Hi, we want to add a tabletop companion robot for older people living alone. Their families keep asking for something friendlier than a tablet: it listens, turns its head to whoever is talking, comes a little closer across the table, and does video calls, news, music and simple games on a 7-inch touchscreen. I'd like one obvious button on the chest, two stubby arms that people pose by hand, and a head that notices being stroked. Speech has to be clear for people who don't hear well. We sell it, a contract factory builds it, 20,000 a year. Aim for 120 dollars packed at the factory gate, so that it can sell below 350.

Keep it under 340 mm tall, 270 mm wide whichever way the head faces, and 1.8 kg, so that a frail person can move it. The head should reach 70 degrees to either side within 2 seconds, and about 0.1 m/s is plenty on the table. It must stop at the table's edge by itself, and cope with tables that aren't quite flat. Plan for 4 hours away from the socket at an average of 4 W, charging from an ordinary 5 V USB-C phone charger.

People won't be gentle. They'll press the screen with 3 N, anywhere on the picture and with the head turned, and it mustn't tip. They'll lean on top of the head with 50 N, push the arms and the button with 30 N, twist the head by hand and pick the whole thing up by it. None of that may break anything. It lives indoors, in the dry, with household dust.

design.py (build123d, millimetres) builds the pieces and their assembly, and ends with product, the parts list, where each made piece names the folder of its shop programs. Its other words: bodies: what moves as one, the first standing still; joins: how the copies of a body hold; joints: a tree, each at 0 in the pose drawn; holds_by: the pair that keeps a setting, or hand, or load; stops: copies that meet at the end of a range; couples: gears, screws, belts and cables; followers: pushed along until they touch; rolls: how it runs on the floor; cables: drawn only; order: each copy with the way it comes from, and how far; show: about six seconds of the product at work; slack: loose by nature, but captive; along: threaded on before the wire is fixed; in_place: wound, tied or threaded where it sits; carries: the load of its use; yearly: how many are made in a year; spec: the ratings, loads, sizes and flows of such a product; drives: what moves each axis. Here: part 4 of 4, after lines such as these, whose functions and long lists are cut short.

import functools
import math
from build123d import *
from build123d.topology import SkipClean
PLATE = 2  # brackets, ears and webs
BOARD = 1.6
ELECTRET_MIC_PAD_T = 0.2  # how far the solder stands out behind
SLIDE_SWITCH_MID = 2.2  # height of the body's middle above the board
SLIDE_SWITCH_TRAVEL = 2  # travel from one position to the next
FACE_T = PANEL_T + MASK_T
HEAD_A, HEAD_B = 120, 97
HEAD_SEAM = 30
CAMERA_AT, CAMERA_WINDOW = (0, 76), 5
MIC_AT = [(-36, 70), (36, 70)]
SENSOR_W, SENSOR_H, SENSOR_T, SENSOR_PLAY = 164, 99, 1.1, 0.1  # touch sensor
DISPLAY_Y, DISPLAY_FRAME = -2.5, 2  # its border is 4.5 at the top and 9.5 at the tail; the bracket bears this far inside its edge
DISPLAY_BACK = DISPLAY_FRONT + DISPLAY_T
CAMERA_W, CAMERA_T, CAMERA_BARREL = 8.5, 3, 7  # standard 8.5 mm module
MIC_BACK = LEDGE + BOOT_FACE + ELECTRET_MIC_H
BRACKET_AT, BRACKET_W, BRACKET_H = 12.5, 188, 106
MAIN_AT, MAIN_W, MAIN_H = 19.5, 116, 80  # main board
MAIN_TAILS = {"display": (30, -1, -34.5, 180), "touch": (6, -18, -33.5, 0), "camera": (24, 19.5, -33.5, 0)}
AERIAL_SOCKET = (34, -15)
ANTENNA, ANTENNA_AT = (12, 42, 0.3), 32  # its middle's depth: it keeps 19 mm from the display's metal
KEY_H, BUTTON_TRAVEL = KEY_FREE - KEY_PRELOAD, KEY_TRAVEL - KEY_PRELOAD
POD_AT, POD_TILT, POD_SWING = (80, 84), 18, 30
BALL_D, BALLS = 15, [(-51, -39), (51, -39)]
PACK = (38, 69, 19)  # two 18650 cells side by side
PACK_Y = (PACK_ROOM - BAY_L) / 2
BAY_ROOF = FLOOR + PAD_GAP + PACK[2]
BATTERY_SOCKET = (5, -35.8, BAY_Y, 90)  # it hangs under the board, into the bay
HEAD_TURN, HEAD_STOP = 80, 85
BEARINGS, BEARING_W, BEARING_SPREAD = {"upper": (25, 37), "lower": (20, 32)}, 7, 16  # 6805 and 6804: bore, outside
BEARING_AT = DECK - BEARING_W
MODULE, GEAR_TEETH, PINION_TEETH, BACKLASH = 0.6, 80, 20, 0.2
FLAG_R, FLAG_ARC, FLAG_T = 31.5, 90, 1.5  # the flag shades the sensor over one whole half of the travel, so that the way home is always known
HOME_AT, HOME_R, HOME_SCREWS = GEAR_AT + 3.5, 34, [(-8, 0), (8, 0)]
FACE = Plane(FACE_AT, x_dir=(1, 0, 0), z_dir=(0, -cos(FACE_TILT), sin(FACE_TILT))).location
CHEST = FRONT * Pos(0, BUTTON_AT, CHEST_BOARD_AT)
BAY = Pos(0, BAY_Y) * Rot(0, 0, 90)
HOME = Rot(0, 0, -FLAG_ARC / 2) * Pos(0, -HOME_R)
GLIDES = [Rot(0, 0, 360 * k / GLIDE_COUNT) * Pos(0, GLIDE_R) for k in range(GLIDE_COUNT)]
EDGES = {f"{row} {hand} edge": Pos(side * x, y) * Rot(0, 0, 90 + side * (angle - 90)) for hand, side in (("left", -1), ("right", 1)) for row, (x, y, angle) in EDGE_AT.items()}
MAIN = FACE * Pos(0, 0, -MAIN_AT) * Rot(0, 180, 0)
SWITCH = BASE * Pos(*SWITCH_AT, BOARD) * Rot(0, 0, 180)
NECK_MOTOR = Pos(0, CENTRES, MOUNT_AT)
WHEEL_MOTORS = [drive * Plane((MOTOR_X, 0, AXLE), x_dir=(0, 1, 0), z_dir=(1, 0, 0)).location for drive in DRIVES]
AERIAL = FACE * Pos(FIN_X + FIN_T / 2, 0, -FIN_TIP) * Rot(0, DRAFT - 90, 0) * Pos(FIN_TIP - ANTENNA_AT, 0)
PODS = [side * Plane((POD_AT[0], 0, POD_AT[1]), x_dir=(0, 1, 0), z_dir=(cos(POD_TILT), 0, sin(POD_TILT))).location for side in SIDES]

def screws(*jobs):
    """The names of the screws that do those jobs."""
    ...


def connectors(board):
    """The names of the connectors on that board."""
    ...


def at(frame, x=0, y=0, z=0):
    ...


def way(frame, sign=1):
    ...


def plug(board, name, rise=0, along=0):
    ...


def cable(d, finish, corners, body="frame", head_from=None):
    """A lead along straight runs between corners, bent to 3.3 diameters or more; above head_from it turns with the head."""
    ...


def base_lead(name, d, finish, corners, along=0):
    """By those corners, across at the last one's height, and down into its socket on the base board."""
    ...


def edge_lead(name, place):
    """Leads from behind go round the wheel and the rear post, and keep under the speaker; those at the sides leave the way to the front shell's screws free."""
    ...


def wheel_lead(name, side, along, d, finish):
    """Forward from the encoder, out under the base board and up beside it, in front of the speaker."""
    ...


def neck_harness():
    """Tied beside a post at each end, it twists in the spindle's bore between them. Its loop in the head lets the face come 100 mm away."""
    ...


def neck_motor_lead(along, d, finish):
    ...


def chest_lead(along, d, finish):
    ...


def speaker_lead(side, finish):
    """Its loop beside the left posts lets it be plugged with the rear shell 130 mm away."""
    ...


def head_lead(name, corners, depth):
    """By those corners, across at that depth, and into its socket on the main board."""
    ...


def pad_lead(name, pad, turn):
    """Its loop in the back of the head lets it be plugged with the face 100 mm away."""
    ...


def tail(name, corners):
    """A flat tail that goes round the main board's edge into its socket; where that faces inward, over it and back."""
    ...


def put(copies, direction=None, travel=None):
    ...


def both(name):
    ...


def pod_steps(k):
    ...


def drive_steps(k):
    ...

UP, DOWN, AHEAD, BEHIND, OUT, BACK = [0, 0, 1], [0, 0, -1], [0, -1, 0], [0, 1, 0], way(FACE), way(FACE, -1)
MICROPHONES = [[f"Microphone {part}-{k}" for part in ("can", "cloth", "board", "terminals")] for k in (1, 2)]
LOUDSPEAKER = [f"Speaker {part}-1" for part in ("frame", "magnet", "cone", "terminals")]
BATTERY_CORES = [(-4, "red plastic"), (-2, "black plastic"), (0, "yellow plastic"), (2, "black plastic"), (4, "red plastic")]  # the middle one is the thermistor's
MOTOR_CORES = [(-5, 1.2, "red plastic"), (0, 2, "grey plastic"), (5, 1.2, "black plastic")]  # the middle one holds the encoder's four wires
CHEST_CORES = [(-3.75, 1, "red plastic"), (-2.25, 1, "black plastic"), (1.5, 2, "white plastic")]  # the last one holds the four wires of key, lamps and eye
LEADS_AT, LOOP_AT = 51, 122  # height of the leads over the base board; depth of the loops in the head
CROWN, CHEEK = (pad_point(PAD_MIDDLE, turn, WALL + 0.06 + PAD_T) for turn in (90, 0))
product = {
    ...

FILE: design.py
    "joints": [
        # the controller keeps the head within its range; the spindle's lug meets the thrust ring's blocks 5 degrees beyond
        {"name": "head turn", "type": "hinge", "on": "frame", "moves": "head", "at": [0, 0, BEARING_AT + BEARING_W / 2], "axis": UP, "range": [-HEAD_TURN, HEAD_TURN]},
        {"name": "neck motor", "type": "hinge", "on": "frame", "moves": "pinion", "at": at(NECK_MOTOR), "axis": UP},
        *[{"name": name, "type": "hinge", "on": "frame", "moves": name, "at": at(place), "axis": [1, 0, 0]} for name, place in zip(("left wheel", "right wheel"), WHEEL_MOTORS)],
        *[{"name": name, "type": "hinge", "on": "frame", "moves": name, "at": at(place), "axis": way(place), "range": [-POD_SWING, POD_SWING], "holds_by": [f"Pod shim-{k}", "Front shell-1"]}
          for k, name, place in zip((1, 2), ("left pod", "right pod"), PODS)],
        *[{"name": name, "type": "ball", "on": "frame", "moves": name, "at": [x, y, BALL_D / 2], "axis": UP, "slack": True} for name, (x, y) in zip(("left ball", "right ball"), BALLS)],
        *[{"name": name, "type": "slide", "on": "frame", "moves": name, "at": at(CHEST, z=KEY_H), "axis": BEHIND, "range": [0, BUTTON_TRAVEL]} for name in ("button", "key")],
        {"name": "power switch", "type": "slide", "on": "frame", "moves": "switch lever", "at": at(SWITCH, z=SLIDE_SWITCH_MID), "axis": [-1, 0, 0], "range": [0, SLIDE_SWITCH_TRAVEL]},
    ],
    "stops": [
        {"joint": "button", "at": 0, "between": ["Chest button-1", "Chest bezel-1"]}, {"joint": "key", "at": BUTTON_TRAVEL, "between": ["Key plunger-1", "Key switch-1"]},
        *[{"joint": "power switch", "at": end, "between": ["Power switch lever-1", "Power switch-1"]} for end in (0, SLIDE_SWITCH_TRAVEL)],
        *[{"joint": name, "at": end * POD_SWING, "between": [f"Pod base-{k}", "Front shell-1" if end * side > 0 else "Rear shell-1"]}
          for k, name, side in ((1, "left pod", 1), (2, "right pod", -1)) for end in (-1, 1)],
    ],
    "couples": [{"follows": "neck motor", "drive": "head turn", "ratio": -GEAR_TEETH / PINION_TEETH, "between": ["Pinion-1", "Clutch gear-1"]}],
    "followers": [{"joint": "key", "between": ["Key plunger-1", "Chest button-1"], "toward": -1}],  # by the switch's dome
    "drives": [  # the speeds are those without load
        {"joint": "head turn", "by": ["Neck motor-1", "Neck motor shaft-1"], "rated": 0.21, "peak": 0.33, "speed": 45},  # the clutch sets the peak
        *[{"joint": name, "by": [f"Wheel motor-{k}", f"Wheel motor shaft-{k}"], "rated": 0.045, "peak": 0.17, "speed": 360} for k, name in ((1, "left wheel"), (2, "right wheel"))],
    ],
    "rolls": {"along": AHEAD, "wheels": [["left wheel", "Tyre-1"], ["right wheel", "Tyre-2"]]},
    # Rails. VBUS: USB-C socket, 5 V, to the charger, which takes 0.5 A until the controller has read 1.5 or 2 A on the CC pins. VBAT: pack, 3.7 V, fused at 4 A, by the battery lead on two pins a pole.
    # SYS: the charger's power path, 3.2 to 4.2 V; it feeds the robot beside the pack, and at 3.2 V the controller has it cut the pack off until USB is plugged in.
    # VSYS: SYS behind the transistor that the rear switch works, so that the switch stops head and drives alike; up to 1.6 A of it goes up the neck harness on two wires a pole.
    # +3V3: regulator, for controller and chest board, on with the switch or with USB. SENSORS: +3V3 behind a transistor, 0.05 A, for encoders, home sensor and the edge sensors' loads.
    # EMITTERS: +3V3 behind a transistor of its own, 0.16 A in pulses; the controller reads each edge sensor lit and dark, and takes the difference.
    # VM: step-up converter, 6 V 1.2 A, to the two DRV8833 bridges. In standby SENSORS, VM and the head's small regulators are off, and the robot takes about 0.3 mA.
    # +3V8: buck-boost converter on the main board, 2 A from 2.8 V up, for the module with its amplifier and for the 3.3 and 1.8 V regulators.
    # On VSYS in the head: the backlight's driver, and a step-up converter with two charge pumps for the display's 9.6, 18 and -6 V.
    # Each motor: one bridge (0.4 A at stall) and two encoder inputs of the controller, by its 6 way lead; the neck's current is read too. Edge and home sensors: one input each, by a 3 way lead.
    # Chest key, lamps and infrared eye: controller, by the chest lead. Speaker: the module's amplifier, by neck harness, base board and speaker lead.
    # Display, touch glass and camera: the module, by their tails. Microphones, touch pads and antenna: the main board, by their leads.
    "cables": [
        # the battery's lead is 60 mm longer, so that it is plugged with the pack out, and lies folded behind it
        *[cable(1.4, finish, [at(BAY, x, y, BAY_ROOF - PACK[2] / 2) for y in (PACK_Y + PACK[1] / 2, -BATTERY_SOCKET[1])] + [plug("base", "battery", along=x)]) for x, finish in BATTERY_CORES],
        *[wheel_lead(name, side, *core) for name, side in (("left wheel", -1), ("right wheel", 1)) for core in MOTOR_CORES],
        *[neck_motor_lead(*core) for core in MOTOR_CORES],
        *[edge_lead(name, place) for name, place in EDGES.items()],
        base_lead("home", 1.7, "blue plastic", [at(HOME, 0, -2, z) for z in (HOME_AT - 11, LEADS_AT + 7)]),
        *[chest_lead(*core) for core in CHEST_CORES],
        speaker_lead(-1, "red plastic"), speaker_lead(1, "black plastic"),
        neck_harness(),
        tail("display", [(-MAIN_TAILS["display"][1], -46, -DISPLAY_BACK)]),
        tail("touch", [(-MAIN_TAILS["touch"][1], DISPLAY_Y - SENSOR_H / 2 + y, -depth) for y, depth in ((0, FACE_T + 0.5), (-2.5, FACE_T + 0.5), (-2.5, DISPLAY_BACK + 1.4), (6, DISPLAY_BACK + 1.4))]),
        tail("camera", [(0, CAMERA_AT[1] - CAMERA_W / 2, -7), (0, CAMERA_AT[1] - 14, -7),  # down between bracket and main board
                        *[(x, y, -BRACKET_AT - PLATE - 1) for x, y in ((0, CAMERA_AT[1] - 14), (0, 20), (-MAIN_TAILS["camera"][1], 0), (-MAIN_TAILS["camera"][1], -46))]]),
        *[head_lead(name, [(x, y, -MIC_BACK - ELECTRET_MIC_PAD_T), (x, y, -depth)], depth) for name, (x, y), depth in zip(("left microphone", "right microphone"), MIC_AT, (42, 36))],
        pad_lead("crown pad", CROWN, 90), pad_lead("left pad", Vector(-CHEEK.X, 0, CHEEK.Z), 180), pad_lead("right pad", CHEEK, 0),
        cable(1.1, "black plastic", [*[at(AERIAL, 0, AERIAL_SOCKET[1], -ANTENNA[2] - out) for out in (0, 5)], at(MAIN, *AERIAL_SOCKET, ANTENNA_AT - MAIN_AT), at(MAIN, *AERIAL_SOCKET, BOARD + 1.3)], "head"),
    ],
    # The steps put the pieces only; each lead is plugged before its cover goes on
    # The made-up harness goes through the spindle with its plug end-on, 9.2 x 4.2 mm in the 11 mm bore; the microphones' plugs, 5.7 mm over their corners, pass the bracket's tubes.
    "order": [
        put("Base tray-1"), *[put([f"Castor housing-{k}", f"Support ball-{k}"], DOWN, 45) for k in (1, 2)], put(both("Castor washer"), UP, 50), put(both("Castor nut"), UP, 50),
        {"group": "foot", "steps": [put("Foot plate-1"), put([f"Glide-{k}" for k in range(1, len(GLIDES) + 1)], DOWN, 10)]},
        put("@foot", DOWN, 20), put(screws("foot"), DOWN, 20),
        put([f"Edge sensor-{k}" for k in range(1, len(EDGES) + 1)], UP, 70), put(screws("edge sensors"), UP, 70),
        {"group": "left drive", "steps": drive_steps(1)}, put("@left drive", UP, 70), {"group": "right drive", "steps": drive_steps(2)}, put("@right drive", UP, 70),
        put(both("Drive cover"), UP, 50), put(screws("covers"), UP, 50),
        {"group": "base board", "steps": [put("Base board-1"), put(connectors("base")[:-1], UP, 15), put(connectors("base")[-1], DOWN, 15), put("USB socket-1", UP, 15),
                                          put(["Power switch-1", "Power switch lever-1"], UP, 15), put("Power slider-1", BEHIND, 10)]},
        put("@base board", UP, 40), put(screws("base board"), UP, 40),
        {"group": "head and neck", "steps": [
            put("Head shell-1"), put(["Crown pad-1", *both("Cheek pad")], OUT, 60), {"put": ["Neck spindle-1"], "path": [[0, 0, 85], [0, -110, 0]]}, put(screws("spindle"), DOWN, 50),
            {"group": "deck", "steps": [put("Deck-1"), put(["Bearing outer ring-1", "Bearing inner ring-1"], UP, 20), put("Thrust ring-1", UP, 20), put(screws("thrust ring"), UP, 25)]},
            # the shell is still open, so that an anvil backs the spindle's flange while a sleeve pushes the upper inner ring on; one punch then pushes both rings of the lower bearing
            put("@deck", DOWN, 60), put(["Lower bearing outer ring-1", "Lower bearing inner ring-1"], DOWN, 50),
            put("Clutch gear-1", DOWN, 50), put("Clutch plate-1", DOWN, 50), put("Clutch spring-1", DOWN, 40), put("Spring retainer-1", DOWN, 30),
            put(screws("retainer"), DOWN, 30), {"put": ["Cable tie-2"], "in_place": "tied"},
            {"group": "neck drive", "steps": [put(["Neck motor-1", "Neck motor shaft-1"]), put("Motor plate-1", UP, 15), put(both("Motor screw"), UP, 15), put("Pinion-1", UP, 15)]},
            put("@neck drive", DOWN, 45), put(screws("motor plate"), DOWN, 45), {"put": ["Home sensor-1"], "path": [at(Rot(0, 0, -FLAG_ARC / 2), y=-7), [0, 0, -45]]}, put(screws("home sensor"), DOWN, 45),
            {"group": "face", "steps": [
                put("Head rim-1"), {"group": "lens", "steps": [put("Face panel-1"), put("Face mask-1", BACK, 10), put("Touch glass-1", BACK, 10)]}, put("@lens", OUT, 20),
                put("Display gasket-1", BACK, 40), put("Display-1", BACK, 40), put("Camera-1", BACK, 40), put(both("Microphone boot"), BACK, 40), *[put(capsule, BACK, 40) for capsule in MICROPHONES],
                {"group": "bracket", "steps": [put("Head bracket-1"), put("Camera pad-1", OUT, 10)]}, put("@bracket", BACK, 40), put(screws("bracket"), BACK, 40), put("Antenna-1", way(AERIAL, -1), 15),
                {"group": "main board", "steps": [put("Main board-1"), put("Android module-1", BACK, 15), put(connectors("main"), BACK, 15), put("Heat spreader-1", BACK, 20)]},
                put("@main board", BACK, 30), put(screws("main board"), BACK, 40)]},
            put("@face", OUT, 100), put(screws("head"), BACK, 130)]},
        put("@head and neck", UP, 40), put(screws("deck"), DOWN, 70), {"put": ["Cable tie-1"], "in_place": "tied"},
        {"group": "front", "steps": [
            put("Front shell-1"), put("Chest bezel-1", BEHIND, 90), put(["Chest button-1", "Green bar-1", "Orange bar-1"], BEHIND, 90),
            {"group": "chest board", "steps": [put("Chest board-1"), put(["Key switch-1", "Key plunger-1"], AHEAD, 10), put(connectors("chest"), BEHIND, 10)]},
            put("@chest board", BEHIND, 70), put(screws("chest"), BEHIND, 70)]},
        put("@front", AHEAD, 100), put(screws("front shell"), BEHIND, 120),
        # each pod's sprung shim rides up its ramp and holds it in the front shell until the rear shell is on
        {"group": "left pod", "steps": pod_steps(1)}, put("@left pod", BEHIND, 110), {"group": "right pod", "steps": pod_steps(2)}, put("@right pod", BEHIND, 110),
        {"group": "rear", "steps": [
            put("Rear shell-1"), put("Speaker gasket-1", AHEAD, 110),
            {"group": "speaker", "steps": [put("Speaker baffle-1"), put("Speaker box-1", AHEAD, 20), put(LOUDSPEAKER, BEHIND, 30)]},
            put("@speaker", AHEAD, 110), put(screws("speaker"), AHEAD, 110)]},
        put("@rear", BEHIND, 130), put(screws("shells"), BEHIND, 130),
        put("Battery-1", DOWN, 40), {"group": "door", "steps": [put("Battery door-1"), put("Battery pad-1", UP, 10)]}, put("@door", DOWN, 20), put(screws("door"), DOWN, 20),
    ],
    "show": [
        {"move": {"button": BUTTON_TRAVEL}, "seconds": 0.2}, {"move": {"button": 0}, "light": True, "seconds": 0.3},
        {"move": {"head turn": 55}, "seconds": 1.3}, {"move": {"head turn": 0, "roll": 150}, "seconds": 1.4},
        {"move": {"head turn": -45, "left pod": POD_SWING, "right pod": -POD_SWING}, "seconds": 1.2},
        {"move": {"head turn": 0, "left pod": 0, "right pod": 0, "roll": 0}, "seconds": 1.5},
    ],
    "carries": [{"on": ["Face panel-1"], "newtons": 3, "way": BACK}],
    "spec": {"size": [262, None, 305], "volts": 3.7, "watts": 4, "run_hours": 4, "grams": 1730,
             "loads": [{"on": "Head shell-1", "newtons": 50, "way": DOWN, "at": at(FACE, 0, HEAD_B - 1, -HEAD_SEAM - 10)},  # a hand that leans on the crown
                       *[{"joint": name, "newtons": 30} for name in ("left pod", "right pod", "button")]]},
}
